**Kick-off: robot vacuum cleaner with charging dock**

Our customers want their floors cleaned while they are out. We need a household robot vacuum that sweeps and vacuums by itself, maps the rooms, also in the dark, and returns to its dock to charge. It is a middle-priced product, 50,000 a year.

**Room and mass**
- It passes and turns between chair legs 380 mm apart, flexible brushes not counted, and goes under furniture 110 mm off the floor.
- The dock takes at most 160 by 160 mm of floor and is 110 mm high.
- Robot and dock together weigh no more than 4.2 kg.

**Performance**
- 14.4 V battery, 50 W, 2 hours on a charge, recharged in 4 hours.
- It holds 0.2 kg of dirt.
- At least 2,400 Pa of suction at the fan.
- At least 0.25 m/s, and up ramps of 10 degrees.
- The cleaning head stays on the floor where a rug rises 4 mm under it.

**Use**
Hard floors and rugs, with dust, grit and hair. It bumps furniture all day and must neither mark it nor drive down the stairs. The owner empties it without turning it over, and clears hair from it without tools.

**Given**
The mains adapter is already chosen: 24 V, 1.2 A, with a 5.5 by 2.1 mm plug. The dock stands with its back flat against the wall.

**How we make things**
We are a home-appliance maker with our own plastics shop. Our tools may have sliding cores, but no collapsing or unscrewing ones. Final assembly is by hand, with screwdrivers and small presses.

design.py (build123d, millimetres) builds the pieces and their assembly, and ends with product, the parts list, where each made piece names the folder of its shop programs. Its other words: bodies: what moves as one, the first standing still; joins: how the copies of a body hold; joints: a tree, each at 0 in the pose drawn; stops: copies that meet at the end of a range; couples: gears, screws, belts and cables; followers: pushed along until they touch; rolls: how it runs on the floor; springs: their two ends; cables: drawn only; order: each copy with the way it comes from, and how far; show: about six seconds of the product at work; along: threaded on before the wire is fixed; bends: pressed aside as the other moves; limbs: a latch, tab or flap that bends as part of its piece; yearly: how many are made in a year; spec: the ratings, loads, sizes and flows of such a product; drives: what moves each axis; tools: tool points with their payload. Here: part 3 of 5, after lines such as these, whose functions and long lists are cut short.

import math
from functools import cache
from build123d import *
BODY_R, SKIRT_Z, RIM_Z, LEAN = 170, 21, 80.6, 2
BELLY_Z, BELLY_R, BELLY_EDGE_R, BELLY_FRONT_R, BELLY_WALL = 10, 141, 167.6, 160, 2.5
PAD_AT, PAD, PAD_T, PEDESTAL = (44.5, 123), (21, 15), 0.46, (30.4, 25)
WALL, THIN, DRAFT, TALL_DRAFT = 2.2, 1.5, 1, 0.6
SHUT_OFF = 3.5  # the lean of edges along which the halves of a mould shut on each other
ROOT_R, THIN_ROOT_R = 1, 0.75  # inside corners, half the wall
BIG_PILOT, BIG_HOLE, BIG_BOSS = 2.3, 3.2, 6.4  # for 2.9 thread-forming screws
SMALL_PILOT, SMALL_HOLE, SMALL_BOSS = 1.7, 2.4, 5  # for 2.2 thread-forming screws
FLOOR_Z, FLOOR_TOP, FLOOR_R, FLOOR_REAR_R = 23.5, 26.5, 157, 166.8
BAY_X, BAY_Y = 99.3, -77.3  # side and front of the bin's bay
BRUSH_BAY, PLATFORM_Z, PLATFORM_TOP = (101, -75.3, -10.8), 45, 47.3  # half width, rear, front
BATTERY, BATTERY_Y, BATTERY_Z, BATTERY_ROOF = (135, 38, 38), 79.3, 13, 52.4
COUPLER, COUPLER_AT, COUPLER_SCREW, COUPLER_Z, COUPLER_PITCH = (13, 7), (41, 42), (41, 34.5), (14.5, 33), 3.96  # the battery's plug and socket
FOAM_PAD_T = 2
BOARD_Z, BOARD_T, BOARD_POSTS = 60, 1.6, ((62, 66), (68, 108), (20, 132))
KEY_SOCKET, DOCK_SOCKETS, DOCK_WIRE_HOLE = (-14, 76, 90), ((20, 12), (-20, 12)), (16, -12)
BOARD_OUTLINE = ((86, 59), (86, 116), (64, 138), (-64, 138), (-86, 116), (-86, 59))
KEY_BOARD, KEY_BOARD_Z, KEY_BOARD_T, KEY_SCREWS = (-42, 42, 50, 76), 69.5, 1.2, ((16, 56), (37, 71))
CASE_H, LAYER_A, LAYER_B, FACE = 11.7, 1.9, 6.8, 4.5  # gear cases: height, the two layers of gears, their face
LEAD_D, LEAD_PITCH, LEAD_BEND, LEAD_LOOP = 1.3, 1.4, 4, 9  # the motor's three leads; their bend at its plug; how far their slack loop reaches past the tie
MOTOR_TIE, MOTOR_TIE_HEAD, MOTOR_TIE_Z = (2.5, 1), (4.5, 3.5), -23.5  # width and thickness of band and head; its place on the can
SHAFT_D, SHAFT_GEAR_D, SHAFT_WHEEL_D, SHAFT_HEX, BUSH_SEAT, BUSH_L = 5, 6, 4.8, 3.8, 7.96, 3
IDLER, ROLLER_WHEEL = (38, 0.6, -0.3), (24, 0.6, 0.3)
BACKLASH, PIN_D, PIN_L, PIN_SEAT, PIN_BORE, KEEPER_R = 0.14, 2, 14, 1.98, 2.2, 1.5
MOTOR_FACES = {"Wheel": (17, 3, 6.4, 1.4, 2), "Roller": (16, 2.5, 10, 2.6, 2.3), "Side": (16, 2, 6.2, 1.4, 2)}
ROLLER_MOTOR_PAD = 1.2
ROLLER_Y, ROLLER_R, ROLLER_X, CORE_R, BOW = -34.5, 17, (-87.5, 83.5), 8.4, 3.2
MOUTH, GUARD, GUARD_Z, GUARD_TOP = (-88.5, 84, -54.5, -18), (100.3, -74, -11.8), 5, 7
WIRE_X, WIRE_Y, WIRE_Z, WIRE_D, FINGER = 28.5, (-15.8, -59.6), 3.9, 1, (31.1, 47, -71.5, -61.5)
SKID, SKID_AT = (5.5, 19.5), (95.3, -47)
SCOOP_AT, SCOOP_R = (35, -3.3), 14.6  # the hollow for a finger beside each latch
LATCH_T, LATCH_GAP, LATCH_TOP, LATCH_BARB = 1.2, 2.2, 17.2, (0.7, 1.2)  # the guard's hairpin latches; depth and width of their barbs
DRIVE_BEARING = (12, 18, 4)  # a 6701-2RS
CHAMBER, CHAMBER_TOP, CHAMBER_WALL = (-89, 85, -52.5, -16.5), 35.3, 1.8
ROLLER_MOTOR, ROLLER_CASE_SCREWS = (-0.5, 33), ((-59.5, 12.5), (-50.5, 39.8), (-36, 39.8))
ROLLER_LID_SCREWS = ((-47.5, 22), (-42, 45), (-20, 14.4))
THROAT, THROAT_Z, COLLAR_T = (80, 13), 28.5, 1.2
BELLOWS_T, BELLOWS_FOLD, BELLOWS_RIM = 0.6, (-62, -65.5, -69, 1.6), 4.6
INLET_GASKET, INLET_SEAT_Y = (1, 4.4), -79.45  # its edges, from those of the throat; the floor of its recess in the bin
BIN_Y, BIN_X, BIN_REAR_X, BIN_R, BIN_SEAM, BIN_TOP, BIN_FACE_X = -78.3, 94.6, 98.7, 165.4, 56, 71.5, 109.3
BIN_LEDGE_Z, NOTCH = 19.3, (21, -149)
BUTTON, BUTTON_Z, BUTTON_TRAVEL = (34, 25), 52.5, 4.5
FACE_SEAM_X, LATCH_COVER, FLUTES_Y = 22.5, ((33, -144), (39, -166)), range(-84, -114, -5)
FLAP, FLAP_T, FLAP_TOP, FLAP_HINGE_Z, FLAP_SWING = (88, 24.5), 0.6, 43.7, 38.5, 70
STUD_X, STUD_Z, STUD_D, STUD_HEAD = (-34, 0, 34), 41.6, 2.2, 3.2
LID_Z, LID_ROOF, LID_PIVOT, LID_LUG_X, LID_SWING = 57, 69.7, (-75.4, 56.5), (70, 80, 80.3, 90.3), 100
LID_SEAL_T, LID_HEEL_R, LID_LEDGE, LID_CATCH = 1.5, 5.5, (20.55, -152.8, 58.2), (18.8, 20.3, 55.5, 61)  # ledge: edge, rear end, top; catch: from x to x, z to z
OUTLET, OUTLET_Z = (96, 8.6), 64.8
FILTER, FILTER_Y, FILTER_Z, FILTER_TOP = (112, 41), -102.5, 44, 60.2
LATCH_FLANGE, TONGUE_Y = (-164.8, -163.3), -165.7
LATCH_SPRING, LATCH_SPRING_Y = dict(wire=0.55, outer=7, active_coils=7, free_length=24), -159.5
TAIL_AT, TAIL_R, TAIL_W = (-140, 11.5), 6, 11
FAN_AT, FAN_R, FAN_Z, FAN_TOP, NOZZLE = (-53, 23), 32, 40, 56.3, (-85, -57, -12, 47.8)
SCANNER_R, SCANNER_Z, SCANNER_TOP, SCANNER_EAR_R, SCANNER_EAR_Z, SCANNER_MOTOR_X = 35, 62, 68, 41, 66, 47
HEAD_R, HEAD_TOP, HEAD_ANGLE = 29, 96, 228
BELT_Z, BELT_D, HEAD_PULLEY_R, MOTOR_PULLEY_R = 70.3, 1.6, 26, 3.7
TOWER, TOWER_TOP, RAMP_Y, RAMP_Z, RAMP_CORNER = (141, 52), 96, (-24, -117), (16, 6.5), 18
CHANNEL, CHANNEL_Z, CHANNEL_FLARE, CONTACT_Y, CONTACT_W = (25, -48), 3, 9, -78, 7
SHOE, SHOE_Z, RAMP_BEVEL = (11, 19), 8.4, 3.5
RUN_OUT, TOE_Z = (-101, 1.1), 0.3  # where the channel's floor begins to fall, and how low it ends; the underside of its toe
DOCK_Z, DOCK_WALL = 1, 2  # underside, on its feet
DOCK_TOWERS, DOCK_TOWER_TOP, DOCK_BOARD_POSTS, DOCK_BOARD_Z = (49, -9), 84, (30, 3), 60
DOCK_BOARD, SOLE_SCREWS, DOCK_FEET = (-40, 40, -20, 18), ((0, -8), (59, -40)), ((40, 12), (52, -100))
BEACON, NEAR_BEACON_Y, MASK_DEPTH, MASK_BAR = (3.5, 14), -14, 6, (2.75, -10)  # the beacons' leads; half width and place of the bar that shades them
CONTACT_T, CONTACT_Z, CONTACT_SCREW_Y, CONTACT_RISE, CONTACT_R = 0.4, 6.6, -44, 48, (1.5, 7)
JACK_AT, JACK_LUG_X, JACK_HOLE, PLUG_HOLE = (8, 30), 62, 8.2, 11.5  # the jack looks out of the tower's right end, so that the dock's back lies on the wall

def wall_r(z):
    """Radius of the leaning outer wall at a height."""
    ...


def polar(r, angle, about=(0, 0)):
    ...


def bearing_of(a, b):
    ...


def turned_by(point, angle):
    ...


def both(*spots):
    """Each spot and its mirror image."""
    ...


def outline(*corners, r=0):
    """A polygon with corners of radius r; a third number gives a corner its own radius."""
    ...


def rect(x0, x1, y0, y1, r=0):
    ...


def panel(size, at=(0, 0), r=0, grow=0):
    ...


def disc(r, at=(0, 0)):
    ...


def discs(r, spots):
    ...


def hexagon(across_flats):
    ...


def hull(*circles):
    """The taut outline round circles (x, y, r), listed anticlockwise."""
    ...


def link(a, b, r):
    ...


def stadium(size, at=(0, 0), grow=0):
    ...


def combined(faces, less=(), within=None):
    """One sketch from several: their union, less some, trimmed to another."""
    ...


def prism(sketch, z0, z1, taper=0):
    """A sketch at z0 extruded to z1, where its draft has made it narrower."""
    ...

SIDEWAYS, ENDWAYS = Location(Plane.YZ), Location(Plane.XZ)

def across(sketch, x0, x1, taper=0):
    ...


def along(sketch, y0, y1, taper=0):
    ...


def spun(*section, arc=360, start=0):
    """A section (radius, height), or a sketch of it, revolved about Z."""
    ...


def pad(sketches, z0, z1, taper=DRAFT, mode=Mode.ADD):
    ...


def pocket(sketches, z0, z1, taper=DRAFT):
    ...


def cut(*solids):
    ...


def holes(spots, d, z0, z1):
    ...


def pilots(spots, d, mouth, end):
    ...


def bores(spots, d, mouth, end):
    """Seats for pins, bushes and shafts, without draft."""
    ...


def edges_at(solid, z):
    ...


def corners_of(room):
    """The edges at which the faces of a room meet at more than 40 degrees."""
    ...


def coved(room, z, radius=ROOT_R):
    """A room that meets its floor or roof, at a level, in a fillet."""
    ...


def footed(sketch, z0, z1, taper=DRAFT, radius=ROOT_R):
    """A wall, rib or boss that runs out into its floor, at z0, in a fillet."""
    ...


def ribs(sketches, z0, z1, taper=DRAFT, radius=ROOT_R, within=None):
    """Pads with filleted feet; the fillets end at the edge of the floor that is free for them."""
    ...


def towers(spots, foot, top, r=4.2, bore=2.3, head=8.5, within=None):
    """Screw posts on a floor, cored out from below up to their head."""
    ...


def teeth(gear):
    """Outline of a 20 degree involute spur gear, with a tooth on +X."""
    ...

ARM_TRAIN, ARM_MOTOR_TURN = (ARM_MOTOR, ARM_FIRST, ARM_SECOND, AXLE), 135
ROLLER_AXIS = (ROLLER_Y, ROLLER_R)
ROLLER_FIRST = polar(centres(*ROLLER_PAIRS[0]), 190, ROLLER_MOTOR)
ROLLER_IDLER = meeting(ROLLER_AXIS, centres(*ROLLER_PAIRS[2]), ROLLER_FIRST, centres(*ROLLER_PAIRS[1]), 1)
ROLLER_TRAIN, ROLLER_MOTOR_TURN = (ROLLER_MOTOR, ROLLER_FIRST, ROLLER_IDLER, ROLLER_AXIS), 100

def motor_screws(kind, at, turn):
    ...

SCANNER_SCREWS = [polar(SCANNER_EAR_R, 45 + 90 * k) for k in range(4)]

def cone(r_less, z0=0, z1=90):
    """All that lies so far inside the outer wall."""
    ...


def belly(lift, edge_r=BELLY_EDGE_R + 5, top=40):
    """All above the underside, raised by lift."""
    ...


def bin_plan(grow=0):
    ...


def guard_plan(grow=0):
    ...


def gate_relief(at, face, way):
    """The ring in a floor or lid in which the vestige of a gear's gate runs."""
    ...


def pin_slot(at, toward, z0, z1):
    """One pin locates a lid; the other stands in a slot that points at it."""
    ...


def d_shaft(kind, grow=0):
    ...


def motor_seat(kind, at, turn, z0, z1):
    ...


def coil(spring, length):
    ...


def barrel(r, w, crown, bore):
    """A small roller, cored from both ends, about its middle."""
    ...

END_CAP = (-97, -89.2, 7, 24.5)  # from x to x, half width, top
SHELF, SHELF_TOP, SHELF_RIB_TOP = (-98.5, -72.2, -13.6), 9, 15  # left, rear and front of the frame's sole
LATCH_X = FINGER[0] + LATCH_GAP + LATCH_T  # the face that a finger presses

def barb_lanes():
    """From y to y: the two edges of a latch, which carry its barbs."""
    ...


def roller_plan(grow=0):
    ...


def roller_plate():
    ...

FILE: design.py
@cache
def make_roller_case():
    with BuildPart() as p:
        end = outline((CHAMBER[3] + 2, GUARD_TOP + 0.2), (CHAMBER[3] + 2, 30), (CHAMBER[2] + 10, CHAMBER_TOP + 2), (CHAMBER[2] - 10, CHAMBER_TOP + 2, 4), (CHAMBER[2] - 11.5, GUARD_TOP + 0.2, 3))
        pad(combined([roller_plate(), end, link(ROLLER_CASE_SCREWS[1], ROLLER_IDLER, 3.4)]), 0, THIN)
        pad(roller_plate(), 0, CASE_H)
        pocket(roller_plan(0.1 - THIN), CASE_H, THIN, TALL_DRAFT)
        pad(discs(SMALL_BOSS / 2, ROLLER_LID_SCREWS), THIN, CASE_H)
        # Seat of the ball bearing, whose shoulder touches the outer ring only
        _, outside, width = DRIVE_BEARING
        pad(disc(outside / 2 + 1.5, ROLLER_AXIS), THIN, THIN + width)
        bores([ROLLER_AXIS], outside - 0.04, THIN + width, THIN)
        holes([ROLLER_AXIS], outside - 2.4, 0, THIN)
        holes([ROLLER_FIRST, ROLLER_IDLER], PIN_SEAT, 0, THIN)
        gate_relief(ROLLER_FIRST, THIN, -1)
        holes(ROLLER_CASE_SCREWS, SMALL_HOLE, 0, THIN)
        pilots(ROLLER_LID_SCREWS, SMALL_PILOT, CASE_H, THIN + 0.3)
        pad(disc(11.5, ROLLER_MOTOR), 0, -ROLLER_MOTOR_PAD, 0)
        motor_seat("Roller", ROLLER_MOTOR, ROLLER_MOTOR_TURN, -ROLLER_MOTOR_PAD, THIN)
    return p.part


ROLLER_LID_TOP = CASE_H + THIN + 1.9


@cache
def make_roller_lid():
    with BuildPart() as p:
        top = CASE_H + THIN
        pad(roller_plate(), CASE_H, top, 0)
        pad(discs(2.4, (ROLLER_FIRST, ROLLER_IDLER)) + [disc(4.6, ROLLER_AXIS)], top, ROLLER_LID_TOP, 0)
        pad(disc(KEEPER_R, ROLLER_MOTOR), CASE_H, LAYER_B)
        bores([ROLLER_AXIS], SHAFT_D - 0.06, ROLLER_LID_TOP, CASE_H)
        bores([ROLLER_FIRST, ROLLER_IDLER], PIN_D + 0.05, CASE_H, 14.2)
        pin_slot(ROLLER_FIRST, ROLLER_IDLER, CASE_H, 14.2)
        gate_relief(ROLLER_IDLER, CASE_H, 1)
        holes(ROLLER_LID_SCREWS, SMALL_HOLE, CASE_H, top)
    return p.part


ROLLER_HEX = 9.6  # across the flats of the roller's drive


ROLLER_GEAR_TOP = LAYER_B + FACE + 0.2


@cache
def make_roller_gear():
    """Its journal is pressed into the ball bearing, and a bronze bush under its teeth runs on the lid's pin."""
    with BuildPart() as p:
        bore, _, width = DRIVE_BEARING
        pad(teeth(ROLLER_WHEEL), LAYER_B, ROLLER_GEAR_TOP, 0)
        pad(disc(6.6), LAYER_B, THIN + width, 0)
        add(spun((0, -0.6), (bore / 2 - 0.3, -0.6), (bore / 2 + 0.02, 0), (bore / 2 + 0.02, THIN + width), (0, THIN + width)))
        pad(hexagon(ROLLER_HEX), -0.6, -6, 3)
        pocket(disc(3.16), CASE_H, -4.4)
        bores([(0, 0)], BUSH_SEAT, ROLLER_GEAR_TOP, ROLLER_GEAR_TOP - BUSH_L)
    return p.part


BLADE_T, HOOP_R, HOOP_W, FLANGE_R, FLANGE_T = 1.5, 9.8, 3, 11, 2
STRAP, STRAP_ANGLE = (20, 8.8), 36  # over both straps' flats and across one; their edges stand square on the core
BLADE_X = (ROLLER_X[0] + FLANGE_T, ROLLER_X[1] - FLANGE_T)
HOOP_X = (BLADE_X[0] + HOOP_W / 2, -WIRE_X, WIRE_X, BLADE_X[1] - HOOP_W / 2)
RIB_W, TUFT_HOLE, TUFT_HOLE_DEPTH, TUFT_PITCH, TUFT_TIP, TUFT_ROWS = 4.8, 2.4, 4.2, 4.4, 4, (0, 180)
RIB_SPANS = [(a + HOOP_W / 2 + 1.2, b - HOOP_W / 2 - 1.2) for a, b in zip(HOOP_X, HOOP_X[1:])]


def bow(x):
    """The line of a blade or a row of tufts: both its ends lead its middle."""
    half, middle = (BLADE_X[1] - BLADE_X[0]) / 2, sum(BLADE_X) / 2
    r = BOW + half ** 2 / (4 * BOW)
    return r - BOW - math.sqrt(r ** 2 - (x - middle) ** 2)


def bowed(below, above, span=BLADE_X):
    """A strip along that line, in plan."""
    x0, x1 = span
    with BuildSketch(mode=Mode.PRIVATE) as s:
        with BuildLine():
            for dy in (-below, above):
                ThreePointArc(*((x, bow(x) + dy) for x in (x0, (x0 + x1) / 2, x1)))
            for x in span:
                Line((x, bow(x) - below), (x, bow(x) + above))
        make_face()
    return s.face()


def tuft_spots():
    for x0, x1 in RIB_SPANS:
        count = int((x1 - x0) / TUFT_PITCH)
        for k in range(count):
            x = (x0 + x1) / 2 + (k - (count - 1) / 2) * TUFT_PITCH
            yield x, bow(x)


def roller_body():
    """A rod with a flange at each end, and a shallow groove for each of the two inner hoops."""
    (x0, x1), (left, right), w = ROLLER_X, BLADE_X, HOOP_W / 2
    grooves = [(CORE_R - depth, x + dx) for x in HOOP_X[1:3] for depth, dx in ((0, -w), (0.4, 0.4 - w), (0.4, w - 0.4), (0, w))]
    return spun((0, x0), (FLANGE_R, x0), (FLANGE_R, left - 0.2), (CORE_R, left + 0.4), *grooves, (CORE_R, right - 0.4), (FLANGE_R, right + 0.2), (FLANGE_R, x1), (0, x1)).moved(SIDEWAYS)


def tuft_root(grow=0):
    """The section of a tuft's hole, from its point to its mouth."""
    r, floor = TUFT_HOLE / 2 + grow, HOOP_R - TUFT_HOLE_DEPTH
    return (0, floor), (r - 0.1, floor + 0.5), (r, HOOP_R)


@cache
def make_roller_core():
    """About its own axis, along X. Two ribs carry the holes into which the tufts are stapled."""
    with BuildPart() as p:
        x0, x1 = ROLLER_X
        add(roller_body())
        for turn in (Rot(a, 0, 0) for a in TUFT_ROWS):
            add([prism(bowed(RIB_W / 2 + 0.1, RIB_W / 2 + 0.1, span), 5, HOOP_R, DRAFT).moved(turn) for span in RIB_SPANS])
            cut(*(spun(*tuft_root(), (0, HOOP_R)).moved(turn * Pos(*at)) for at in tuft_spots()))
        bore = spun((0, x0), (5.52, x0), (5.52, x0 + 5), (4.85, x0 + 5), (4.05, (x0 + x1) / 2), (4.8, x1 - 6), (0, x1 - 6))
        cut(bore.moved(SIDEWAYS), across(hexagon(ROLLER_HEX + 0.4), x1, x1 - 6, 1))
    return p.part


@cache
def make_roller_blade():
    """Both blades in one, moulded over the core: each stands on a strap, and four hoops tie the straps round it."""
    with BuildPart() as p:
        add([prism(bowed(BLADE_T / 2, BLADE_T / 2), CORE_R + 0.5, ROLLER_R + 1).moved(Rot(a, 0, 0)) & across(disc(ROLLER_R), *ROLLER_X) for a in (90, 270)])
        cut(*(across(combined(disc(ROLLER_R + 1), disc(ROLLER_R - WIRE_Z - 1.1)), x - 1.6, x + 1.6) for x in (WIRE_X, -WIRE_X)))
        flat, edge = (STRAP[0] / 2, STRAP[1] / 2), polar(HOOP_R + 0.2, STRAP_ANGLE)
        strap = outline((0, 0), (edge[0], -edge[1]), (flat[0], -flat[1]), flat, edge)
        add([across(strap, *BLADE_X).moved(Rot(a, 0, 0)) for a in (0, 180)] + [across(disc(HOOP_R), x - HOOP_W / 2, x + HOOP_W / 2) for x in HOOP_X])
        cut(roller_body())
    return p.part


@cache
def make_roller_tuft():
    with BuildPart() as p:
        add(spun(*tuft_root(0.02), (TUFT_HOLE / 2 + 0.02, HOOP_R + 0.4), (TUFT_TIP / 2, ROLLER_R - 0.9), (0, ROLLER_R - 0.4)))
    return p.part


@cache
def make_end_cap():
    """Drawn with x forward, y up and z to the right."""
    with BuildPart() as p:
        x0, x1, half, top = END_CAP
        pad(outline((-half + 0.2, GUARD_TOP), (half - 0.2, GUARD_TOP), (half - 0.2, top, 2), (0.2 - half, top, 2)), x1, x0, 0.5)
        chamfer(p.edges().group_by(Axis.Z)[0], 0.3)
        pocket(combined(rect(1.6 - half, half - 1.6, GUARD_TOP + 1.4, top - 1.4, 0.6), disc(3.8, (0, ROLLER_R))), x0, x1 - 1.6)
        pad(disc(3.4, (0, ROLLER_R)), x1, ROLLER_X[0], 0)
        bores([(0, ROLLER_R)], 4.91, ROLLER_X[0], x0 + 0.9)
    return p.part


FELT_R, FELT_T = (6.1, 11), 1.5


@cache
def make_felt_washer():
    with BuildPart() as p:
        pad(combined(disc(FELT_R[1] - 1.5), disc(FELT_R[0])), 0, FELT_T, 0)
    return p.part


TONGUES = (-52, 52)


def guard_windows():
    scoops = [along(disc(SCOOP_R, (s * SCOOP_AT[0], SCOOP_AT[1])), *FINGER[2:]) & prism(rect(s * FINGER[0], s * 60, *FINGER[2:]), GUARD_Z, GUARD_TOP) for s in (1, -1)]
    return scoops + [prism(rect(x - 5, x + 5, GUARD[2] - 2.8, GUARD[2] - 1.43), GUARD_Z, GUARD_TOP, 2) for x in TONGUES]


def latch_lane():
    (rear, _), (_, front) = barb_lanes()
    return prism(rect(-60, 60, rear - 0.1, front + 0.1), GUARD_Z, LATCH_TOP, SHUT_OFF)


def hairpin(side):
    """A latch rises from the guard, turns, and comes down into its window as a tab. About 5 N frees its barbs, and at 1.5 % strain it stops on the window's edge."""
    x, r = FINGER[0] + LATCH_GAP / 2, LATCH_GAP / 2 + LATCH_T
    crown = (side * x, LATCH_TOP - r)
    outside, inside = (hull((*crown, radius - 0.08), (side * x, 0, radius + 0.04)) for radius in (r, LATCH_GAP / 2))
    legs = combined(outside, inside, combined([rect(0, side * 60, GUARD_TOP - 0.5, 30), rect(side * x, side * 60, GUARD_Z + 0.3, GUARD_TOP)]))
    barb = outline(*((side * (LATCH_X + dx), SHELF_TOP + dz) for dx, dz in ((-0.3, 0.05), (LATCH_BARB[0], 0.05), (LATCH_BARB[0], 0.5), (-0.3, 2.6))))
    return (along(legs, *FINGER[2:]) + [along(barb, *lane) for lane in barb_lanes()]) & latch_lane()


@cache
def make_brush_guard():
    with BuildPart() as p:
        pad(guard_plan(), GUARD_Z, GUARD_TOP, 0)
        chamfer(p.edges().group_by(Axis.Z)[0], 0.6)
        pad(guard_plan(), GUARD_TOP, 11.3)
        pocket(guard_plan(-1.5), 11.3, GUARD_TOP)
        pocket(panel((1.2, 5), (1.5 - GUARD[0], sum(SHELF[1:]) / 2)), 11.3, GUARD_TOP)  # takes the vestige of the frame's gate
        pocket(rect(*MOUTH, 0.8), GUARD_Z, GUARD_TOP, 0)
        # Beds for the floor lip and the gear case
        pocket([rect(MOUTH[0], MOUTH[1], MOUTH[2] - 3.6, MOUTH[2] + 1), rect(MOUTH[1] - 1, GUARD[0] - 1.7, ROLLER_Y - 4.6, ROLLER_Y + 4.6)], GUARD_TOP - 0.9, GUARD_TOP, 0)
        pocket([combined(panel(SKID, at, 1), panel(SKID, at, 0.4, -0.6)) for at in both(SKID_AT)], GUARD_Z, GUARD_Z + 0.3, 0)
        pocket(discs(2.6, both((WIRE_X, WIRE_Y[0]))), GUARD_Z, GUARD_Z + 0.4, 0)
        # Two finger latches, and two tongues at the front
        cut(*guard_windows())
        add([hairpin(s) for s in (1, -1)])
        add([across(outline((GUARD[2] - 1, SHELF_TOP + 0.1), (GUARD[2] - 2.4, SHELF_TOP + 0.1), (GUARD[2] - 2.4, SHELF_TOP + 0.7), (GUARD[2] - 1.4, 11.3), (GUARD[2] - 1, 11.3)), x - 4.5, x + 4.5) for x in TONGUES])
        holes([(s * WIRE_X, y) for s in (1, -1) for y in WIRE_Y], WIRE_D + 0.05, GUARD_Z, GUARD_TOP)
    return p.part


WIRE_BEND_R = 1.1


@cache
def make_guard_wire():
    with BuildPart() as p:
        with BuildLine(Plane.YZ) as way:
            FilletPolyline((WIRE_Y[0], GUARD_TOP - 0.1), (WIRE_Y[0], WIRE_Z), (WIRE_Y[1], WIRE_Z), (WIRE_Y[1], GUARD_TOP - 0.1), radius=WIRE_BEND_R)
        with BuildSketch(Plane.XY.offset(GUARD_TOP - 0.1)):
            with Locations((0, WIRE_Y[0])):
                Circle(WIRE_D / 2)
        sweep(path=way.line)
    return p.part


LIP = ((-57.9, 6.1), (-54.2, 6.1), (-50.9, 0.4), (-49.8, 0.4), (-52.9, 7.1), (-57.9, 7.1))


@cache
def make_floor_lip():
    with BuildPart() as p:
        add(across(outline(*LIP), MOUTH[0] + 0.3, MOUTH[1] - 0.3))
        pocket([rect(x - 0.8, x + 0.8, -60, -45) for x in (WIRE_X, -WIRE_X)], 0, WIRE_Z + 0.8, 0)
    return p.part


def round_throat(grow, at=(0, THROAT_Z)):
    return panel(THROAT, at, 1 + grow, grow)


@cache
def make_bellows():
    """Its two flanges sit astride the chassis' wall; the rear one meets the bin's gasket."""
    with BuildPart() as p:
        start, fold, end = CHAMBER[2] - CHAMBER_WALL - 0.4, BELLOWS_FOLD, BIN_Y + 0.25
        for grow, mode in ((COLLAR_T + BELLOWS_T, Mode.ADD), (COLLAR_T, Mode.SUBTRACT)):
            for y, more in ((start, 0), (fold[0], 0), (fold[1], -fold[3]), (fold[2], 0), (end, 0)):
                with BuildSketch(Plane.XZ.offset(-y)):
                    add(round_throat(grow + more))
            loft(ruled=True, mode=mode)
        add([along(combined(round_throat(BELLOWS_RIM), round_throat(COLLAR_T + 0.3)), y0, y1) for y0, y1 in ((end, BAY_Y + 0.05), (BAY_Y + 2.3, BAY_Y + 3.3))])
    return p.part


# ---------------------------------------------------------------- dust bin
def bin_outline(less):
    """The bin seen from above, so far inside its outer face, with the notch for the latch."""
    return combined(bin_plan(-less), rect(-NOTCH[0] - less, NOTCH[0] + less, -200, NOTCH[1] + less, 2 + less), disc(BIN_R - less))


def bin_flank(y):
    return BIN_X + (BIN_REAR_X - BIN_X) * (y - BIN_Y) / (-130 - BIN_Y)


def bin_inside(less):
    """The room of body and lid seen from above, with its corners rounded."""
    (x0, y0), (x1, y1) = ((bin_flank(y) - less, y - less) for y in (BIN_Y, -190))
    with BuildSketch(mode=Mode.PRIVATE) as s:
        add(combined(outline((x0, y0), (-x0, y0), (-x1, y1), (x1, y1)), rect(-NOTCH[0] - less, NOTCH[0] + less, -200, NOTCH[1] + less, 2 + less), disc(BIN_R - less)))
        fillet([v for v in s.vertices() if abs(v.X) > BIN_X - 5 or v.Y < NOTCH[1] - 5], 1.5 * ROOT_R)
    return s.face()


BIN_WALL = 2.6  # at the bin's waist


def tail_pocket(grow):
    return across(link((TAIL_AT[0], 0), TAIL_AT, TAIL_R + 0.7 + grow), -12, 12) & prism(panel((TAIL_W + 0.9, 30), (0, TAIL_AT[0]), grow=grow), BELLY_Z - 0.01, 25, DRAFT)


def bin_room():
    room = (prism(bin_inside(BIN_WALL - 0.37), BIN_SEAM, BELLY_Z, TALL_DRAFT) & belly(2, top=BIN_SEAM + 1)).solid()
    return room.fillet(ROOT_R, [e for e in corners_of(room) if (e @ 0.5).Z < BIN_SEAM - 1])


@cache
def make_bin_body():
    with BuildPart() as p:
        pad(combined(bin_plan(), within=disc(BIN_R)), SKIRT_Z, BELLY_Z, TALL_DRAFT)
        add(belly(0), mode=Mode.INTERSECT)
        pad(combined(disc(BODY_R - 0.4), disc(163.2), rect(-BIN_FACE_X, BIN_FACE_X, -200, -100)), BIN_LEDGE_Z, SKIRT_Z, 0)
        notch = (prism(rect(-NOTCH[0], NOTCH[0], -161, NOTCH[1], 2), SKIRT_Z, BELLY_Z, TALL_DRAFT) & belly(2)).solid()
        cut(notch.fillet(THIN_ROOT_R, [e for e in corners_of(notch) if (e @ 0.5).Z < SKIRT_Z - 0.1]))
        pad(bin_outline(0), SKIRT_Z, BIN_SEAM, TALL_DRAFT)
        pad([rect(s * (BIN_X - 1), s * (BAY_X + 2.1), -122, BIN_Y - 2, 1) for s in (1, -1)], SKIRT_Z, FLOOR_Z - 0.3, 0)
        fillet([e for e in edges_at(p.part, FLOOR_Z - 0.3) if e.length > 40 and abs((e @ 0.5).X) < BAY_X], ROOT_R)
        cut(bin_room())
        # Flutes to grip it by, and the line round the latch's housing
        pocket(discs(2.4, both(*((bin_flank(y) + 1.6, y) for y in FLUTES_Y))), BELLY_Z, SKIRT_Z)
        (near, front), (far, rear) = LATCH_COVER
        cover = [outline((near - less, front - less, 6 - less), (less - near, front - less, 6 - less), (less - far, rear), (far - less, rear)) for less in (0, 0.7)]
        cut((prism(cover[0], BELLY_Z, BIN_LEDGE_Z) - prism(cover[1], BELLY_Z, BIN_LEDGE_Z) - belly(0.3)) & prism(disc(162), BELLY_Z, BIN_LEDGE_Z))
        # Pocket and axle seats of the tail roller; seat of the latch's spring
        add([tail_pocket(1.8) & belly(0.5), prism(panel((21.5, 5.6), (0, TAIL_AT[0])), BELLY_Z + 1, TAIL_AT[1] + 2.8, DRAFT)])
        cut(tail_pocket(0), across(link((TAIL_AT[0], 0), TAIL_AT, PIN_D / 2 - 0.02), -9.1, 9.1))
        add(prism(disc(3.8, (0, LATCH_SPRING_Y)), BELLY_Z, SKIRT_Z, DRAFT) & belly(1))
        pad(disc(2.2, (0, LATCH_SPRING_Y)), SKIRT_Z, SKIRT_Z + 9)
        # Inlet, with the recess for its gasket and the holes for its flap; two pads that stop the bin before its switch bottoms
        cut(along(panel(THROAT, (0, THROAT_Z), 2), BIN_Y + 1, BIN_Y - 4), along(round_throat(BELLOWS_RIM + 0.2), BIN_Y + 1, INLET_SEAT_Y))
        cut(*(along(disc(STUD_D / 2, (x, STUD_Z)), BIN_Y + 1, BIN_Y - 4) for x in STUD_X))
        add([along(panel((10, 3.5), (s * 60, PLATFORM_Z - 0.5), 1), BIN_Y - 1, BAY_Y - 0.2) for s in (1, -1)])
        # Knuckles of the lid's hinge
        knuckle = hull((*LID_PIVOT, 2.6), (BIN_Y - 0.9, BIN_SEAM - 5, 0.8)) & combined([rect(BIN_Y - 1.5, 0, 0, BIN_SEAM), disc(2.6, LID_PIVOT)])
        add([across(knuckle.face(), s * LID_LUG_X[0], s * LID_LUG_X[1]) for s in (1, -1)])
        cut(*(across(disc(PIN_D / 2 + 0.025, LID_PIVOT), s * LID_LUG_X[0], s * LID_LUG_X[1]) for s in (1, -1)))
    return p.part


LID_HEEL = polar(LID_HEEL_R, LID_SWING - 90 - math.degrees(math.asin((LID_PIVOT[0] - BIN_Y + 0.33 - 0.8) / LID_HEEL_R)), LID_PIVOT)


def lid_room():
    return coved(prism(bin_inside(BIN_WALL - 0.35), LID_Z, LID_ROOF, TALL_DRAFT), LID_ROOF)


def filter_room():
    return [prism(panel(FILTER, (0, FILTER_Y), 2), LID_Z, FILTER_TOP), coved(prism(panel((FILTER[0] - 1.2, FILTER[1] - 0.6), (0, FILTER_Y + 0.3), 2), FILTER_TOP, LID_ROOF, DRAFT), LID_ROOF)]


def under_finger_lip():
    return prism(rect(-12.5, 12.5, NOTCH[1] - 5, NOTCH[1] + 5), LID_Z, BIN_TOP - THIN, SHUT_OFF) & prism(rect(-20, 20, -200, NOTCH[1] + 0.65), LID_Z, BIN_TOP - THIN, TALL_DRAFT)


@cache
def make_bin_lid():
    with BuildPart() as p:
        pad(bin_outline(0.35), LID_Z, BIN_TOP, TALL_DRAFT)
        cut(lid_room())
        # Collar that takes the filter cassette, with ribs that it stops on
        ribs(rect(-FILTER[0] / 2 - 2, FILTER[0] / 2 + 2, FILTER_Y - FILTER[1] / 2 - 2, BIN_Y - 1.2, 0.8), LID_ROOF, LID_Z, TALL_DRAFT, within=bin_outline(1))
        cut(*filter_room())
        ribs([rect(x - 0.95, x + 0.95, FILTER_Y - FILTER[1] / 2 - 0.5, FILTER_Y - 6) for x in (-36, 0, 36)], LID_ROOF, FILTER_TOP, TALL_DRAFT, THIN_ROOT_R)
        cut(along(panel(OUTLET, (0, OUTLET_Z), 2), BIN_Y + 1, BIN_Y - 6, TALL_DRAFT))
        # In the notch: the ledges that the two catches hold, and a lip to lift it by
        pad([rect(s * LID_LEDGE[0], s * (NOTCH[0] + 1), LID_LEDGE[1], NOTCH[1] - 0.2) for s in (1, -1)], LID_Z, LID_LEDGE[2], 0)
        pad(rect(-11, 11, NOTCH[1] - 2.6, NOTCH[1] + 1.2, 0.5), BIN_TOP - THIN, BIN_TOP, 0)
        cut(under_finger_lip())
        # Knuckles, each with a heel that stops the open lid
        knuckle = combined([hull((*LID_PIVOT, 2.5), (BIN_Y - 1.2, LID_Z + 5, 0.8)), hull((*LID_PIVOT, 2.5), (*LID_HEEL, 0.8))])
        add([across(knuckle, s * LID_LUG_X[2], s * LID_LUG_X[3]) for s in (1, -1)])
        cut(*(across(disc(PIN_BORE / 2, LID_PIVOT), s * LID_LUG_X[2], s * LID_LUG_X[3]) for s in (1, -1)))
    return p.part


@cache
def make_lid_seal():
    with BuildPart() as p:
        pad(combined(bin_outline(0.4), bin_outline(3.5)), 0, LID_SEAL_T, 0)
    return p.part


@cache
def make_inlet_gasket():
    with BuildPart() as p:
        pad(combined(round_throat(INLET_GASKET[1], (0, 0)), round_throat(INLET_GASKET[0], (0, 0))), 0, FOAM_PAD_T, 0)
    return p.part


FLAP_WALL = BIN_WALL - 0.37 + (BIN_SEAM + SKIRT_Z - 2 * STUD_Z) * math.tan(math.radians(TALL_DRAFT))
FLAP_PLACE = Pos(0, BIN_Y - (STUD_Z - SKIRT_Z) * math.tan(math.radians(TALL_DRAFT)) - FLAP_WALL, STUD_Z) * Rot(90 - TALL_DRAFT, 0, 0)


@cache
def make_inlet_flap():
    """It hangs on three studs inside the bin's inlet: 50 Pa of suction swing it open, and dirt presses it shut. Drawn about its middle stud, with the wall at z = 0."""
    with BuildPart() as p:
        top = FLAP_TOP - STUD_Z
        pad(rect(-FLAP[0] / 2, FLAP[0] / 2, top - FLAP[1], top, 2), 0, FLAP_T, 0)
        pad(rect(-FLAP[0] / 2, FLAP[0] / 2, -top, top, 2), FLAP_T, 2 * FLAP_T, 0)
        stud = spun((0, 0), (STUD_D / 2, 0), (STUD_D / 2, -FLAP_WALL - 0.05), (STUD_HEAD / 2, -FLAP_WALL - 0.05), (STUD_HEAD / 2, -FLAP_WALL - 0.3), (STUD_D / 2 - 0.2, -FLAP_WALL - 0.9), (0, -FLAP_WALL - 0.9))
        add([stud.moved(Pos(x, 0, 0)) for x in STUD_X])
    return p.part


@cache
def make_bin_face():
    with BuildPart() as p:
        add(spun((BODY_R - 2, SKIRT_Z), (BODY_R, SKIRT_Z), (wall_r(BIN_TOP), BIN_TOP), (wall_r(BIN_TOP) - 2, BIN_TOP), arc=100, start=220))
        pad(rect(-BIN_FACE_X, BIN_FACE_X, -200, 0), 0, 100, 0, Mode.INTERSECT)
        seams = [rect(s * FACE_SEAM_X, s * (FACE_SEAM_X + 0.6), SKIRT_Z, BIN_TOP) for s in (1, -1)] + [rect(s * FACE_SEAM_X, s * BIN_FACE_X, BIN_SEAM - 0.3, BIN_SEAM + 0.3) for s in (1, -1)]
        cut(*(along(seam, -100, -175) - cone(0.25) for seam in seams))
        # Ribs that are welded to the bin's wall
        bin_wall = prism(disc(BIN_R), SKIRT_Z, BIN_TOP, TALL_DRAFT)
        add([(prism(rect(x - 0.7, x + 0.7, -200, -100), SKIRT_Z, BIN_SEAM - 0.5) & cone(1)) - bin_wall for x in (-92, -NOTCH[0] - 2.5, NOTCH[0] + 2.5, 92)])
        cut(along(rect(-BUTTON[0] / 2 - 0.3, BUTTON[0] / 2 + 0.3, BUTTON_Z - BUTTON[1] / 2 - BUTTON_TRAVEL, BUTTON_Z + BUTTON[1] / 2, 6), -175, -160))
        # Rails behind the latch; two springy blades whose ramps snap over the lid's ledges
        x0, x1, low, high = LID_CATCH
        edge, _, top = LID_LEDGE
        blade = [(x0, low), (x1, low), (x1, top - 0.14), (edge + 0.5, top + 0.39), (edge + 0.5, top + 0.8), (x1, high), (x0, high)]
        for s in (1, -1):
            add(along(rect(s * (x0 - 0.4), s * x1, SKIRT_Z + 1, BUTTON_Z - 12), -170, LATCH_FLANGE[0] - 0.05) & cone(1))
            add(along(outline(*((s * x, z) for x, z in blade)), NOTCH[1] - 1.8, -170, -0.5) & cone(1))
    return p.part


@cache
def make_bin_latch():
    with BuildPart() as p:
        front, back = LATCH_FLANGE
        low = BUTTON_Z - BUTTON[1] / 2
        add(along(combined([rect(0.6 - NOTCH[0], NOTCH[0] - 0.6, 27, LID_CATCH[2] - 0.5, 3), rect(0.6 - LID_CATCH[0], LID_CATCH[0] - 0.6, 40, BIN_TOP - 2, 3)]), front, back))
        face, cup = (footed(panel(BUTTON, (0, BUTTON_Z), 6), -y0, -y1, 0.5, THIN_ROOT_R).moved(ENDWAYS) for y0, y1 in ((front, -175), (back, NOTCH[1] + 1)))
        add([face & cone(-0.6), cup - along(rect(-3.9, 3.9, low - 1, low), back, back + 1)])
        # The cup's bottom slides on the bin's wall, and carries the gaskets' push to the tongue, which bears on the upper shell
        cut(prism(rect(-30, 30, NOTCH[1] - 0.07, -100), SKIRT_Z, BIN_TOP, TALL_DRAFT))
        root = BUTTON_Z + BUTTON[1] / 2 - 0.5
        add(across(outline((TONGUE_Y, root), (TONGUE_Y, BIN_TOP + 2.3), (TONGUE_Y + 0.8, BIN_TOP + 2.3), (TONGUE_Y + 3.4, BIN_TOP - 0.3), (TONGUE_Y + 3.4, root)), -8, 8))
        add([along(rect(s * 3.9, s * 5.3, low - 4, low + 1), back, NOTCH[1] - 3, 0.5) for s in (1, -1)])
        bottom = 2.1 - NOTCH[1]
        cut(coved(prism(panel(BUTTON, (0, BUTTON_Z), 4.2, -1.8), 172, bottom, DRAFT), bottom).moved(ENDWAYS))
    return p.part


@cache
def make_latch_spring():
    return coil(LATCH_SPRING, BUTTON_Z - BUTTON[1] / 2 - SKIRT_Z)


@cache
def make_tail_roller():
    return barrel(TAIL_R, TAIL_W, 1, PIN_BORE)


MESH_T, FOAM_T, HEPA_T, FILTER_INSIDE = 0.3, 3, 10, (108, 37)
HEPA_Z, HEPA_BEAD, HEPA_LIP = FILTER_Z + THIN + MESH_T + FOAM_T, 0.25, 0.7  # how far the cassette's bead presses on the element, and its lip lies over it


@cache
def make_filter_frame():
    """A soft cassette. Its rim bead holds and seals it in the lid; inside, a bead seals the HEPA element all round and a lip keeps it in."""
    with BuildPart() as p:
        pad(panel(FILTER, r=2.3, grow=0.3), FILTER_TOP, LID_Z + 0.7, 0)
        pad(panel(FILTER, r=2), LID_Z + 0.7, FILTER_Z)
        bead = HEPA_Z + HEPA_T / 2
        for grow, z0, z1 in ((0.1, FILTER_Z + THIN, bead), (-HEPA_BEAD, bead, bead + 2), (0.1, bead + 2, HEPA_Z + HEPA_T), (-HEPA_LIP, HEPA_Z + HEPA_T, FILTER_TOP)):
            pocket(panel(FILTER_INSIDE, r=1 + grow, grow=grow), z0, z1, 0)
        pocket([rect(a, b, c, d, 0.6) for a, b in ((-52.5, -16), (-13, 13), (16, 52.5)) for c, d in ((-17.5, -1.3), (1.3, 17.5))], FILTER_Z, FILTER_Z + THIN, 0)
    return p.part


@cache
def make_filter_foam():
    with BuildPart() as p:
        pad(panel(FILTER_INSIDE, r=1), 0, FOAM_T, 0)
    return p.part


# ---------------------------------------------------------------- dock
def ramp_z(y):
    return RAMP_Z[0] + min(y - RAMP_Y[0], 0) * (RAMP_Z[1] - RAMP_Z[0]) / (RAMP_Y[1] - RAMP_Y[0])


def dock_plan(less):
    x, rear = TOWER[0] / 2 + 0.25 - less, TOWER[1] / 2 + 0.25 - less
    return outline((x, rear, rear - 0.5), (-x, rear, rear - 0.5), (-x, RAMP_Y[1] + less, RAMP_CORNER - less), (x, RAMP_Y[1] + less, RAMP_CORNER - less))


def channel_plan(grow):
    x, end, flare = CHANNEL[0] + 1 + grow, CHANNEL[1] + 1 + grow, RAMP_Y[1] + CHANNEL_FLARE + 0.4 * grow
    right = [(x + 22, flare - 22), (x, flare, 12 - grow), (x, end, 14 + grow)]
    return outline(*right, *((-a, *rest) for a, *rest in reversed(right)))


def channel(grow, z):
    """The trough in which the robot's caster runs, from height z up; its mouth flares to lead the caster in."""
    return prism(channel_plan(grow), RAMP_Z[0], z, 20)


def ramp(less, z0):
    nose = RAMP_Y[1] + RAMP_BEVEL + 0.4 * less
    top = outline((40, RAMP_Z[0] - less), (RAMP_Y[0], RAMP_Z[0] - less), (nose, ramp_z(nose) - less), (nose - 12, ramp_z(nose) - less - 12), (40, ramp_z(nose) - less - 12))
    return prism(dock_plan(less), z0, RAMP_Z[0] + 1, DRAFT) & across(top, -80, 80)


def dock_room():
    room = (ramp(DOCK_WALL, DOCK_Z - 0.01) - channel(DOCK_WALL, -1)).solid()
    return room.fillet(ROOT_R, [e for e in corners_of(room) if e.bounding_box().min.Z > DOCK_Z + 1])


def contact_slots():
    return [panel(SHOE, (s * PAD_AT[0], CONTACT_Y), 1, 0.7) for s in (1, -1)]

@cache
def make_dock_base():
    with BuildPart() as p:
        add(ramp(0, DOCK_Z))
        fillet([e for e in p.edges() if e.bounding_box().min.Z > 6 and e.center().Y < RAMP_Y[0] - 1], 1.5)
        # The channel's floor runs out in a toe, just clear of the floor of the room
        toe = outline((RAMP_Y[1], TOE_Z), (RUN_OUT[0] - 8, TOE_Z), (RUN_OUT[0] - 4, DOCK_Z), (RAMP_Y[1], DOCK_Z))
        add(across(toe, -60, 60) & channel(DOCK_WALL, -1))
        floor = outline((0, CHANNEL_Z), (RUN_OUT[0], CHANNEL_Z), (RAMP_Y[1], RUN_OUT[1]), (-140, RUN_OUT[1]), (-140, 20), (0, 20))
        trough = (channel(0, 0) & across(floor, -60, 60)).solid()
        cut(trough.fillet(ROOT_R, [e for e in corners_of(trough) if e.bounding_box().max.Z < CHANNEL_Z + 0.1 and (e @ 0.5).Y > RAMP_Y[1] - 8]), dock_room())
        # Lip that centres tower and window; posts for the tower and the board; the jack's lug
        pad(stadium(TOWER, grow=-DOCK_WALL - 0.1), RAMP_Z[0], RAMP_Z[0] + 3, 0)
        cut(coved(prism(stadium(TOWER, grow=-DOCK_WALL - 1.6), RAMP_Z[0], RAMP_Z[0] + 3), RAMP_Z[0], THIN_ROOT_R))
        towers(both(DOCK_TOWERS), RAMP_Z[0], DOCK_TOWER_TOP, 5.2, 3.3, 2)
        holes(both(DOCK_TOWERS), BIG_HOLE, DOCK_TOWER_TOP - 3, DOCK_TOWER_TOP)
        towers(both(DOCK_BOARD_POSTS), RAMP_Z[0], DOCK_BOARD_Z - THIN)
        pilots(both(DOCK_BOARD_POSTS), BIG_PILOT, DOCK_BOARD_Z - THIN, DOCK_BOARD_Z - THIN - 7)
        y, z = JACK_AT
        pad(rect(JACK_LUG_X - DOCK_WALL - 0.2, JACK_LUG_X + 0.1, y - 6.8, y + 6.8), RAMP_Z[0], z + 7, 0.5)
        add([along(outline((JACK_LUG_X - 10, RAMP_Z[0]), (JACK_LUG_X - 1, RAMP_Z[0]), (JACK_LUG_X - 1, z - 8.5), (JACK_LUG_X - 3, z - 8.5)), y + dy - 0.7, y + dy + 0.7) for dy in (-5, 5)])
        cut(across(disc(JACK_HOLE / 2, JACK_AT), JACK_LUG_X - 3, JACK_LUG_X + 1))
        for spots, z in (([SOLE_SCREWS[0], *both(SOLE_SCREWS[1])], DOCK_Z + 4), (both((PAD_AT[0], CONTACT_SCREW_Y)), CONTACT_Z + CONTACT_T)):
            add([prism(disc(SMALL_BOSS / 2 + 0.2, at), ramp_z(at[1]) - 1, z, DRAFT) for at in spots])
            pilots(spots, SMALL_PILOT, z, z + 5.8)
        pocket(contact_slots() + discs(4, both(DOCK_WIRE_HOLE)), DOCK_Z, RAMP_Z[0] + 1, 0)
    return p.part


@cache
def make_dock_sole():
    with BuildPart() as p:
        screws = [SOLE_SCREWS[0], *both(SOLE_SCREWS[1])]
        pad(combined(dock_plan(DOCK_WALL + 0.25), channel_plan(-2)), DOCK_Z, DOCK_Z + 1.8, 0)
        pad(discs(4.2, screws), DOCK_Z + 1.8, DOCK_Z + 4, 0)
        holes(screws, 5, DOCK_Z, DOCK_Z + 2.4)
        holes(screws, SMALL_HOLE, DOCK_Z, DOCK_Z + 4)
        holes(both(*DOCK_FEET), 10.4, DOCK_Z, DOCK_Z + 0.5)
    return p.part


def tower_body(less, top):
    return prism(stadium(TOWER, grow=-less), RAMP_Z[0], top, TALL_DRAFT)


TOWER_SEAM = -1  # where the window meets the white back


def window_room(gap=0):
    return across(outline((-100, 0), (TOWER_SEAM + 0.5 - gap, 0), (TOWER_SEAM - 0.5 - gap, 100), (-100, 100)), -100, 100)


@cache
def make_dock_tower():
    with BuildPart() as p:
        add(tower_body(0, TOWER_TOP))
        room = tower_body(DOCK_WALL, TOWER_TOP - DOCK_WALL)
        cut(coved(room, TOWER_TOP - DOCK_WALL))
        cut(room & window_room())
        # Rebate for the window, which reaches up to the top
        cut((tower_body(-1, TOWER_TOP - 0.8) - tower_body(DOCK_WALL, TOWER_TOP)) & window_room())
        ribs(discs(BIG_BOSS / 2 + 0.1, both(DOCK_TOWERS)), TOWER_TOP - DOCK_WALL, DOCK_TOWER_TOP)
        pilots(both(DOCK_TOWERS), BIG_PILOT, DOCK_TOWER_TOP, TOWER_TOP - DOCK_WALL)
        holes([(0, 0)], 2.4, DOCK_TOWER_TOP, TOWER_TOP)
        cut(across(disc(PLUG_HOLE / 2, JACK_AT), JACK_LUG_X, TOWER[0]))
    return p.part


@cache
def make_dock_window():
    with BuildPart() as p:
        add(tower_body(0, TOWER_TOP - 0.85))
        cut(tower_body(DOCK_WALL - 0.05, TOWER_TOP))
        add(window_room(0.05), mode=Mode.INTERSECT)
    return p.part


def mask_plan(grow):
    """The funnel from the two beacons to the window."""
    rear, front = BEACON[1] + 2 + grow, DOCK_BOARD[2]
    return outline((7 + grow, rear), (-7 - grow, rear), (-7 - grow, BEACON[1] - 4), (-26 - grow, front), (26 + grow, front), (7 + grow, BEACON[1] - 4))


@cache
def make_beacon_mask():
    """A black tray under the dock's board. Its divider and bar shade each beacon from the other's side,
    so that the two codes overlap only within 2 degrees of the dock's centre line."""
    with BuildPart() as p:
        floor = DOCK_BOARD_Z - MASK_DEPTH
        pad(mask_plan(THIN), DOCK_BOARD_Z, floor - THIN)
        pad([link((x / 2, y), (x, y), 4) for x, y in both(DOCK_BOARD_POSTS)], DOCK_BOARD_Z - THIN, DOCK_BOARD_Z, 0)
        cut(mask_room())
        pad(combined([rect(-0.7, 0.7, MASK_BAR[1], BEACON[1] + 2.5), panel((2 * MASK_BAR[0], 1.4), (0, MASK_BAR[1]))]), floor, DOCK_BOARD_Z)
        fillet([e for e in edges_at(p.part, floor) if (e @ 0.5).Y > DOCK_BOARD[2] + 0.5], THIN_ROOT_R)
        holes(both(DOCK_BOARD_POSTS), BIG_HOLE, DOCK_BOARD_Z - THIN, DOCK_BOARD_Z)
    return p.part


def mask_room():
    return prism(combined([mask_plan(0), rect(-26, 26, DOCK_BOARD[2] - 5, DOCK_BOARD[2])]), DOCK_BOARD_Z, DOCK_BOARD_Z - MASK_DEPTH, DRAFT)


CONTACT_SLOPE, CONTACT_ENDS, CONTACT_PRELOAD = 6.7, (CONTACT_SCREW_Y + 9, 3.2), 2  # length of each flank; the tag's end, the tail's length; degrees


def contact_half(grow):
    """From the crown of the dock's contact down to its flat, on the underside (grow 0) or the top."""
    foot, crown = CONTACT_R
    rise = math.radians(CONTACT_RISE)
    middle = (0, CONTACT_Z + (foot + CONTACT_T) * (1 - math.cos(rise)) + CONTACT_SLOPE * math.sin(rise) - crown * math.cos(rise))
    heel = (crown * math.sin(rise) + CONTACT_SLOPE * math.cos(rise) + (foot + CONTACT_T) * math.sin(rise), CONTACT_Z + foot + CONTACT_T)
    return [polar(crown + grow, a, middle) for a in (90, 90 - CONTACT_RISE)] + [polar(foot + CONTACT_T - grow, 270 - CONTACT_RISE * f, heel) for f in (1, 0.5, 0)]


@cache
def make_dock_contact():
    """About the middle of its crown, which the docked robot's pad presses down by 1.8 mm."""
    with BuildPart() as p:
        with BuildSketch(Plane.YZ):
            with BuildLine():
                ends = {1: CONTACT_ENDS[0] - CONTACT_Y, -1: -contact_half(0)[-1][0] - CONTACT_ENDS[1]}
                for grow in (0, CONTACT_T):
                    top, *rest = contact_half(grow)
                    ThreePointArc((-rest[0][0], rest[0][1]), top, rest[0])
                    for s in (1, -1):
                        a, b, c, d = [(s * y, z) for y, z in rest]
                        Line(a, b)
                        ThreePointArc(b, c, d)
                        Line(d, (ends[s], d[1]))
                for y in ends.values():
                    Line((y, CONTACT_Z), (y, CONTACT_Z + CONTACT_T))
            make_face()
        extrude(amount=CONTACT_W / 2, both=True)
        holes([(0, CONTACT_SCREW_Y - CONTACT_Y)], SMALL_HOLE, 0, 10)
        holes([(0, ends[1] - 2.5)], 1.6, 0, 10)
    return p.part


@cache
def make_contact_shoe():
    """A half-round rider under the contact's crown, whose cheeks keep things from catching under the strip."""
    with BuildPart() as p:
        crown, shoulder, heel, *_ = contact_half(-0.02)
        foot = shoulder[0] + (heel[0] - shoulder[0]) * (shoulder[1] - SHOE_Z) / (shoulder[1] - heel[1])
        with BuildSketch(Plane.YZ):
            with BuildLine():
                ThreePointArc((-shoulder[0], shoulder[1]), crown, shoulder)
                Polyline(shoulder, (foot, SHOE_Z), (-foot, SHOE_Z), (-shoulder[0], shoulder[1]))
            make_face()
        extrude(amount=CONTACT_W / 2 + 0.4, both=True)
        with BuildSketch(Plane.YZ):
            with BuildLine():
                ThreePointArc((-SHOE[1] / 2, SHOE_Z + 1), (0, crown[1] + 0.1), (SHOE[1] / 2, SHOE_Z + 1))
                Polyline((SHOE[1] / 2, SHOE_Z + 1), (SHOE[1] / 2, SHOE_Z), (-SHOE[1] / 2, SHOE_Z), (-SHOE[1] / 2, SHOE_Z + 1))
            make_face()
        cheek = extrude(amount=SHOE[0] / 2, both=True, mode=Mode.PRIVATE)
        add([cheek & prism(rect(s * (CONTACT_W / 2 + 0.1), s * SHOE[0] / 2, -20, 20), SHOE_Z, crown[1] + 1, DRAFT) for s in (1, -1)])
        cut(across(disc(CONTACT_R[1] - THIN, (0, crown[1] - CONTACT_R[1])), -CONTACT_W / 2, CONTACT_W / 2) & prism(panel((CONTACT_W, 20)), SHOE_Z, crown[1], DRAFT))
    return p.part


# ---------------------------------------------------------------- circuit boards
@cache
def make_main_board():
    with BuildPart() as p:
        pad(outline(*BOARD_OUTLINE), 0, BOARD_T, 0)
        holes(both(*BOARD_POSTS), BIG_HOLE, 0, BOARD_T)
    return p.part


@cache
def make_key_board():
    with BuildPart() as p:
        pad(rect(*KEY_BOARD), 0, KEY_BOARD_T, 0)
        holes(both(*KEY_SCREWS), SMALL_HOLE, 0, KEY_BOARD_T)
    return p.part


@cache
def make_dock_board():
    with BuildPart() as p:
        pad(rect(*DOCK_BOARD), 0, BOARD_T, 0)
        holes(both(DOCK_BOARD_POSTS), BIG_HOLE, 0, BOARD_T)
    return p.part


# ---------------------------------------------------------------- bought parts
@cache
def screw(d, length, head_d, head_h, point):
    with BuildPart() as p:
        add(spun((0, -length), (d * (0.1 if point > 1 else 0.38), -length), (d / 2, point - length), (d / 2, 0), (head_d / 2, 0), (head_d / 2, head_h * 0.5), (head_d * 0.32, head_h), (0, head_h)))
        pocket([panel((head_d * 0.5, d * 0.2)), panel((d * 0.2, head_d * 0.5))], head_h * 0.45, head_h, 0)
    return p.part


def tapping(d, length):
    return screw(d, length, {2: 3.8, 2.2: 4.2, 2.9: 5.5}[d], {2: 1.66, 2.2: 1.83, 2.9: 2.41}[d], 0.8 * d)


@cache
def dowel(d, length):
    with BuildPart() as p:
        pad(disc(d / 2), 0, length, 0)
        chamfer(p.edges().filter_by(GeomType.CIRCLE), d / 10)
    return p.part


@cache
def sleeve(bore, outside, length, lead=0):
    with BuildPart() as p:
        pad(disc(outside / 2), 0, length, 0)
        if lead:
            chamfer(p.edges().filter_by(GeomType.CIRCLE), lead)
        holes([(0, 0)], bore, 0, length)
    return p.part


def make_bush():
    return sleeve(SHAFT_D + 0.05, 8.04, BUSH_L, 0.2)


MOTORS = {"Wheel": (12.2, 30.8), "Roller": (13.85, 38), "Side": (12.2, 12.5)}  # radius, length
MAGNET, AIR_GAP = 3, 0.4  # can and magnet together; the gap to the armature


@cache
def motor_can(kind):
    """A brushed motor behind z = 0, with its spigot, two tapped holes and terminals."""
    (r, length), (_, thread, spigot, high, shaft) = MOTORS[kind], MOTOR_FACES[kind]
    with BuildPart() as p:
        add(spun((shaft / 2 + 0.05, -length), (r, -length, 0.6), (r, 0, 1), (spigot / 2, 0), (spigot / 2, high), (shaft / 2 + 0.05, high)))
        pocket(disc(r - MAGNET), 1.5 - length, -5, 0)
        holes(motor_screws(kind, (0, 0), 0), thread, -4.5, 0)
        if kind == "Wheel":
            # Encoder board with its Hall sensors and plug
            pad(combined(disc(r - 0.3), disc(3)), -length, -length - 1.2, 0)
            pad([panel((3, 4), (7.8, 0)), panel((4, 3), (0, -7.8)), panel((3.5, 10), (-8.8, 0))], -length - 1.2, -length - 4.5, 0)
        else:
            pad([panel((2, 0.6), (0, y)) for y in (-9, 9)], -length, -length - 3, 0)
    return p.part


@cache
def motor_rotor(kind):
    (r, length), flat = MOTORS[kind], LAYER_A + (ROLLER_MOTOR_PAD if kind == "Roller" else 0)
    with BuildPart() as p:
        pad(disc(r - MAGNET - AIR_GAP), 1.5 + AIR_GAP - length, -5 - AIR_GAP, 0)
        pad(disc(MOTOR_FACES[kind][4] / 2), -length - (4.4 if kind == "Wheel" else 0), flat, 0)
        pad(d_shaft(kind), flat, flat + FACE, 0)
        if kind == "Wheel":
            pad(disc(5.5), -length - 1.6, -length - 4.2, 0)
    return p.part


@cache
def make_motor_tie():
    """Drawn tight round a wheel motor's can and its leads, with the head on top and the tail cut off."""
    r, (width, thick), (head, high) = MOTORS["Wheel"][0], MOTOR_TIE, MOTOR_TIE_HEAD
    band = lambda grow: hull((0, 0, r + grow), *((-r - LEAD_D / 2, way * LEAD_PITCH, LEAD_D / 2 + grow) for way in (1, -1)))
    with BuildPart() as p:
        pad(combined(band(thick), band(0)), -width / 2, width / 2, 0)
        pad(rect(r + 0.2, r + 0.2 + high, -head / 2, head / 2).moved(Rot(0, 0, 90 - ARM_MOTOR_TURN)), -head / 2, head / 2, 0)
    return p.part


@cache
def make_fan():
    with BuildPart() as p:
        x0, x1, mouth, low = NOZZLE[0] - FAN_AT[0], NOZZLE[1] - FAN_AT[0], NOZZLE[2] - FAN_AT[1], NOZZLE[3]
        for less, mode in ((0, Mode.ADD), (1.2, Mode.SUBTRACT)):
            pad(combined(disc(FAN_R - less), within=disc(FAN_R - less, (-1.5, 2))), FAN_Z + less, FAN_TOP - less, 0, mode)
            add(across(outline((0, FAN_Z + less), (0, FAN_TOP - less), (mouth - less, FAN_TOP - less), (mouth - less, low + less), (mouth + 4.2, low + less), (mouth + 14, FAN_Z + less)), x0 + less, x1 - less), mode=mode)
        pad(disc(17.2), FAN_Z, FAN_Z - 8, 0)
        pad(disc(21.2), FAN_Z - 8, FAN_Z - 9.6, 0)
        pocket(disc(14), FAN_TOP - 2, FAN_TOP, 0)
        holes([(0, 0)], 3.1, FAN_Z - 7, FAN_Z + 2)
    return p.part


@cache
def make_impeller():
    with BuildPart() as p:
        add(spun((0, FAN_Z - 6.5), (1.5, FAN_Z - 6.5), (1.5, FAN_Z + 1.6), (25, FAN_Z + 1.6), (25, FAN_Z + 2.8), (8, FAN_Z + 3.4), (3, FAN_Z + 9), (0, FAN_Z + 9)))
        with PolarLocations(0, 9):
            pad(link(polar(11, 0), polar(24.3, 42), 0.5), FAN_Z + 2, FAN_TOP - 2.2, 0)
    return p.part


@cache
def make_scanner_base():
    with BuildPart() as p:
        motor = (SCANNER_MOTOR_X, 0)
        pad(hull((0, 0, SCANNER_R), (*motor, 13.5)), SCANNER_Z, SCANNER_TOP, 0)
        pad([link(at, turned_by((SCANNER_R - 2, 0), bearing_of((0, 0), at)), 3.6) for at in SCANNER_SCREWS], SCANNER_EAR_Z - 2, SCANNER_EAR_Z, 0)
        pad(disc(12.2, motor), SCANNER_Z, SCANNER_Z - 12.5, 0)
        pocket(discs(3.7, SCANNER_SCREWS), SCANNER_EAR_Z, SCANNER_TOP, 0)
        pocket(discs(3.2, SCANNER_SCREWS), SCANNER_EAR_Z - 2, SCANNER_Z, 0)
        holes(SCANNER_SCREWS, BIG_HOLE, SCANNER_Z, SCANNER_TOP)
        holes([(0, 0)], 30.2, SCANNER_Z + 1.5, SCANNER_TOP)
        pocket(disc(12.2 - MAGNET, motor), SCANNER_Z - 11, SCANNER_Z - 3, 0)
        holes([motor], PIN_D + 0.1, SCANNER_Z - 11.8, SCANNER_TOP)
    return p.part


@cache
def make_scanner_head():
    """It looks along +X: the laser through one window, the line sensor through the other."""
    with BuildPart() as p:
        add(spun((0, SCANNER_Z + 1.6), (15, SCANNER_Z + 1.6), (15, SCANNER_TOP + 0.3), (HEAD_PULLEY_R, SCANNER_TOP + 0.3), (HEAD_PULLEY_R, BELT_Z + 1.7), (HEAD_R, BELT_Z + 2.2), (HEAD_R - 0.4, HEAD_TOP, 2), (0, HEAD_TOP)))
        cut(*(across(stadium((w, 7), (y, 86.5)), 19, HEAD_R + 1) for y, w in ((-13, 10), (12, 16))))
    return p.part


@cache
def make_scanner_pulley():
    with BuildPart() as p:
        pad(disc(12.2 - MAGNET - AIR_GAP), SCANNER_Z - 11 + AIR_GAP, SCANNER_Z - 3 - AIR_GAP, 0)
        add(spun((0, SCANNER_Z - 11.7), (1, SCANNER_Z - 11.7), (1, SCANNER_TOP + 0.3), (MOTOR_PULLEY_R + 1, SCANNER_TOP + 0.3), (MOTOR_PULLEY_R + 1, BELT_Z - 1), (MOTOR_PULLEY_R, BELT_Z - 1), (MOTOR_PULLEY_R, BELT_Z + 1), (MOTOR_PULLEY_R + 1, BELT_Z + 1), (MOTOR_PULLEY_R + 1, BELT_Z + 1.7), (0, BELT_Z + 1.7)))
    return p.part


@cache
def make_scanner_belt():
    with BuildPart() as p:
        way = lambda grow: hull((0, 0, HEAD_PULLEY_R + grow), (SCANNER_MOTOR_X, 0, MOTOR_PULLEY_R + grow))
        pad(combined(way(BELT_D), way(0)), BELT_Z - BELT_D / 2, BELT_Z + BELT_D / 2, 0)
        fillet(p.edges().filter_by(Plane.XY), BELT_D * 0.4)
    return p.part


@cache
def make_battery():
    """Eight 18650 cells in a sleeve."""
    with BuildPart() as p:
        add(across(panel(BATTERY[1:], (0, BATTERY[2] / 2), 9.4), -BATTERY[0] / 2, BATTERY[0] / 2))
    return p.part


COUPLER_CATCH_Z = FLOOR_TOP + 2


@cache
def make_battery_socket():
    """It looks down through the chassis' floor, so that the pack is unplugged from below."""
    with BuildPart() as p:
        pad(panel(COUPLER, COUPLER_AT), FLOOR_Z, COUPLER_Z[1], 0)
        pad(link(COUPLER_SCREW, (COUPLER_AT[0], COUPLER_SCREW[1] + 4), 2.8), FLOOR_TOP, FLOOR_TOP + THIN, 0)
        pocket(panel(COUPLER, COUPLER_AT, grow=-0.8), FLOOR_Z, COUPLER_Z[1] - 1.5, 0)
        pocket(panel((COUPLER[0], 3.4), COUPLER_AT), COUPLER_CATCH_Z, COUPLER_CATCH_Z + 2, 0)
        holes([COUPLER_SCREW], SMALL_HOLE, FLOOR_TOP, FLOOR_TOP + THIN)
    return p.part
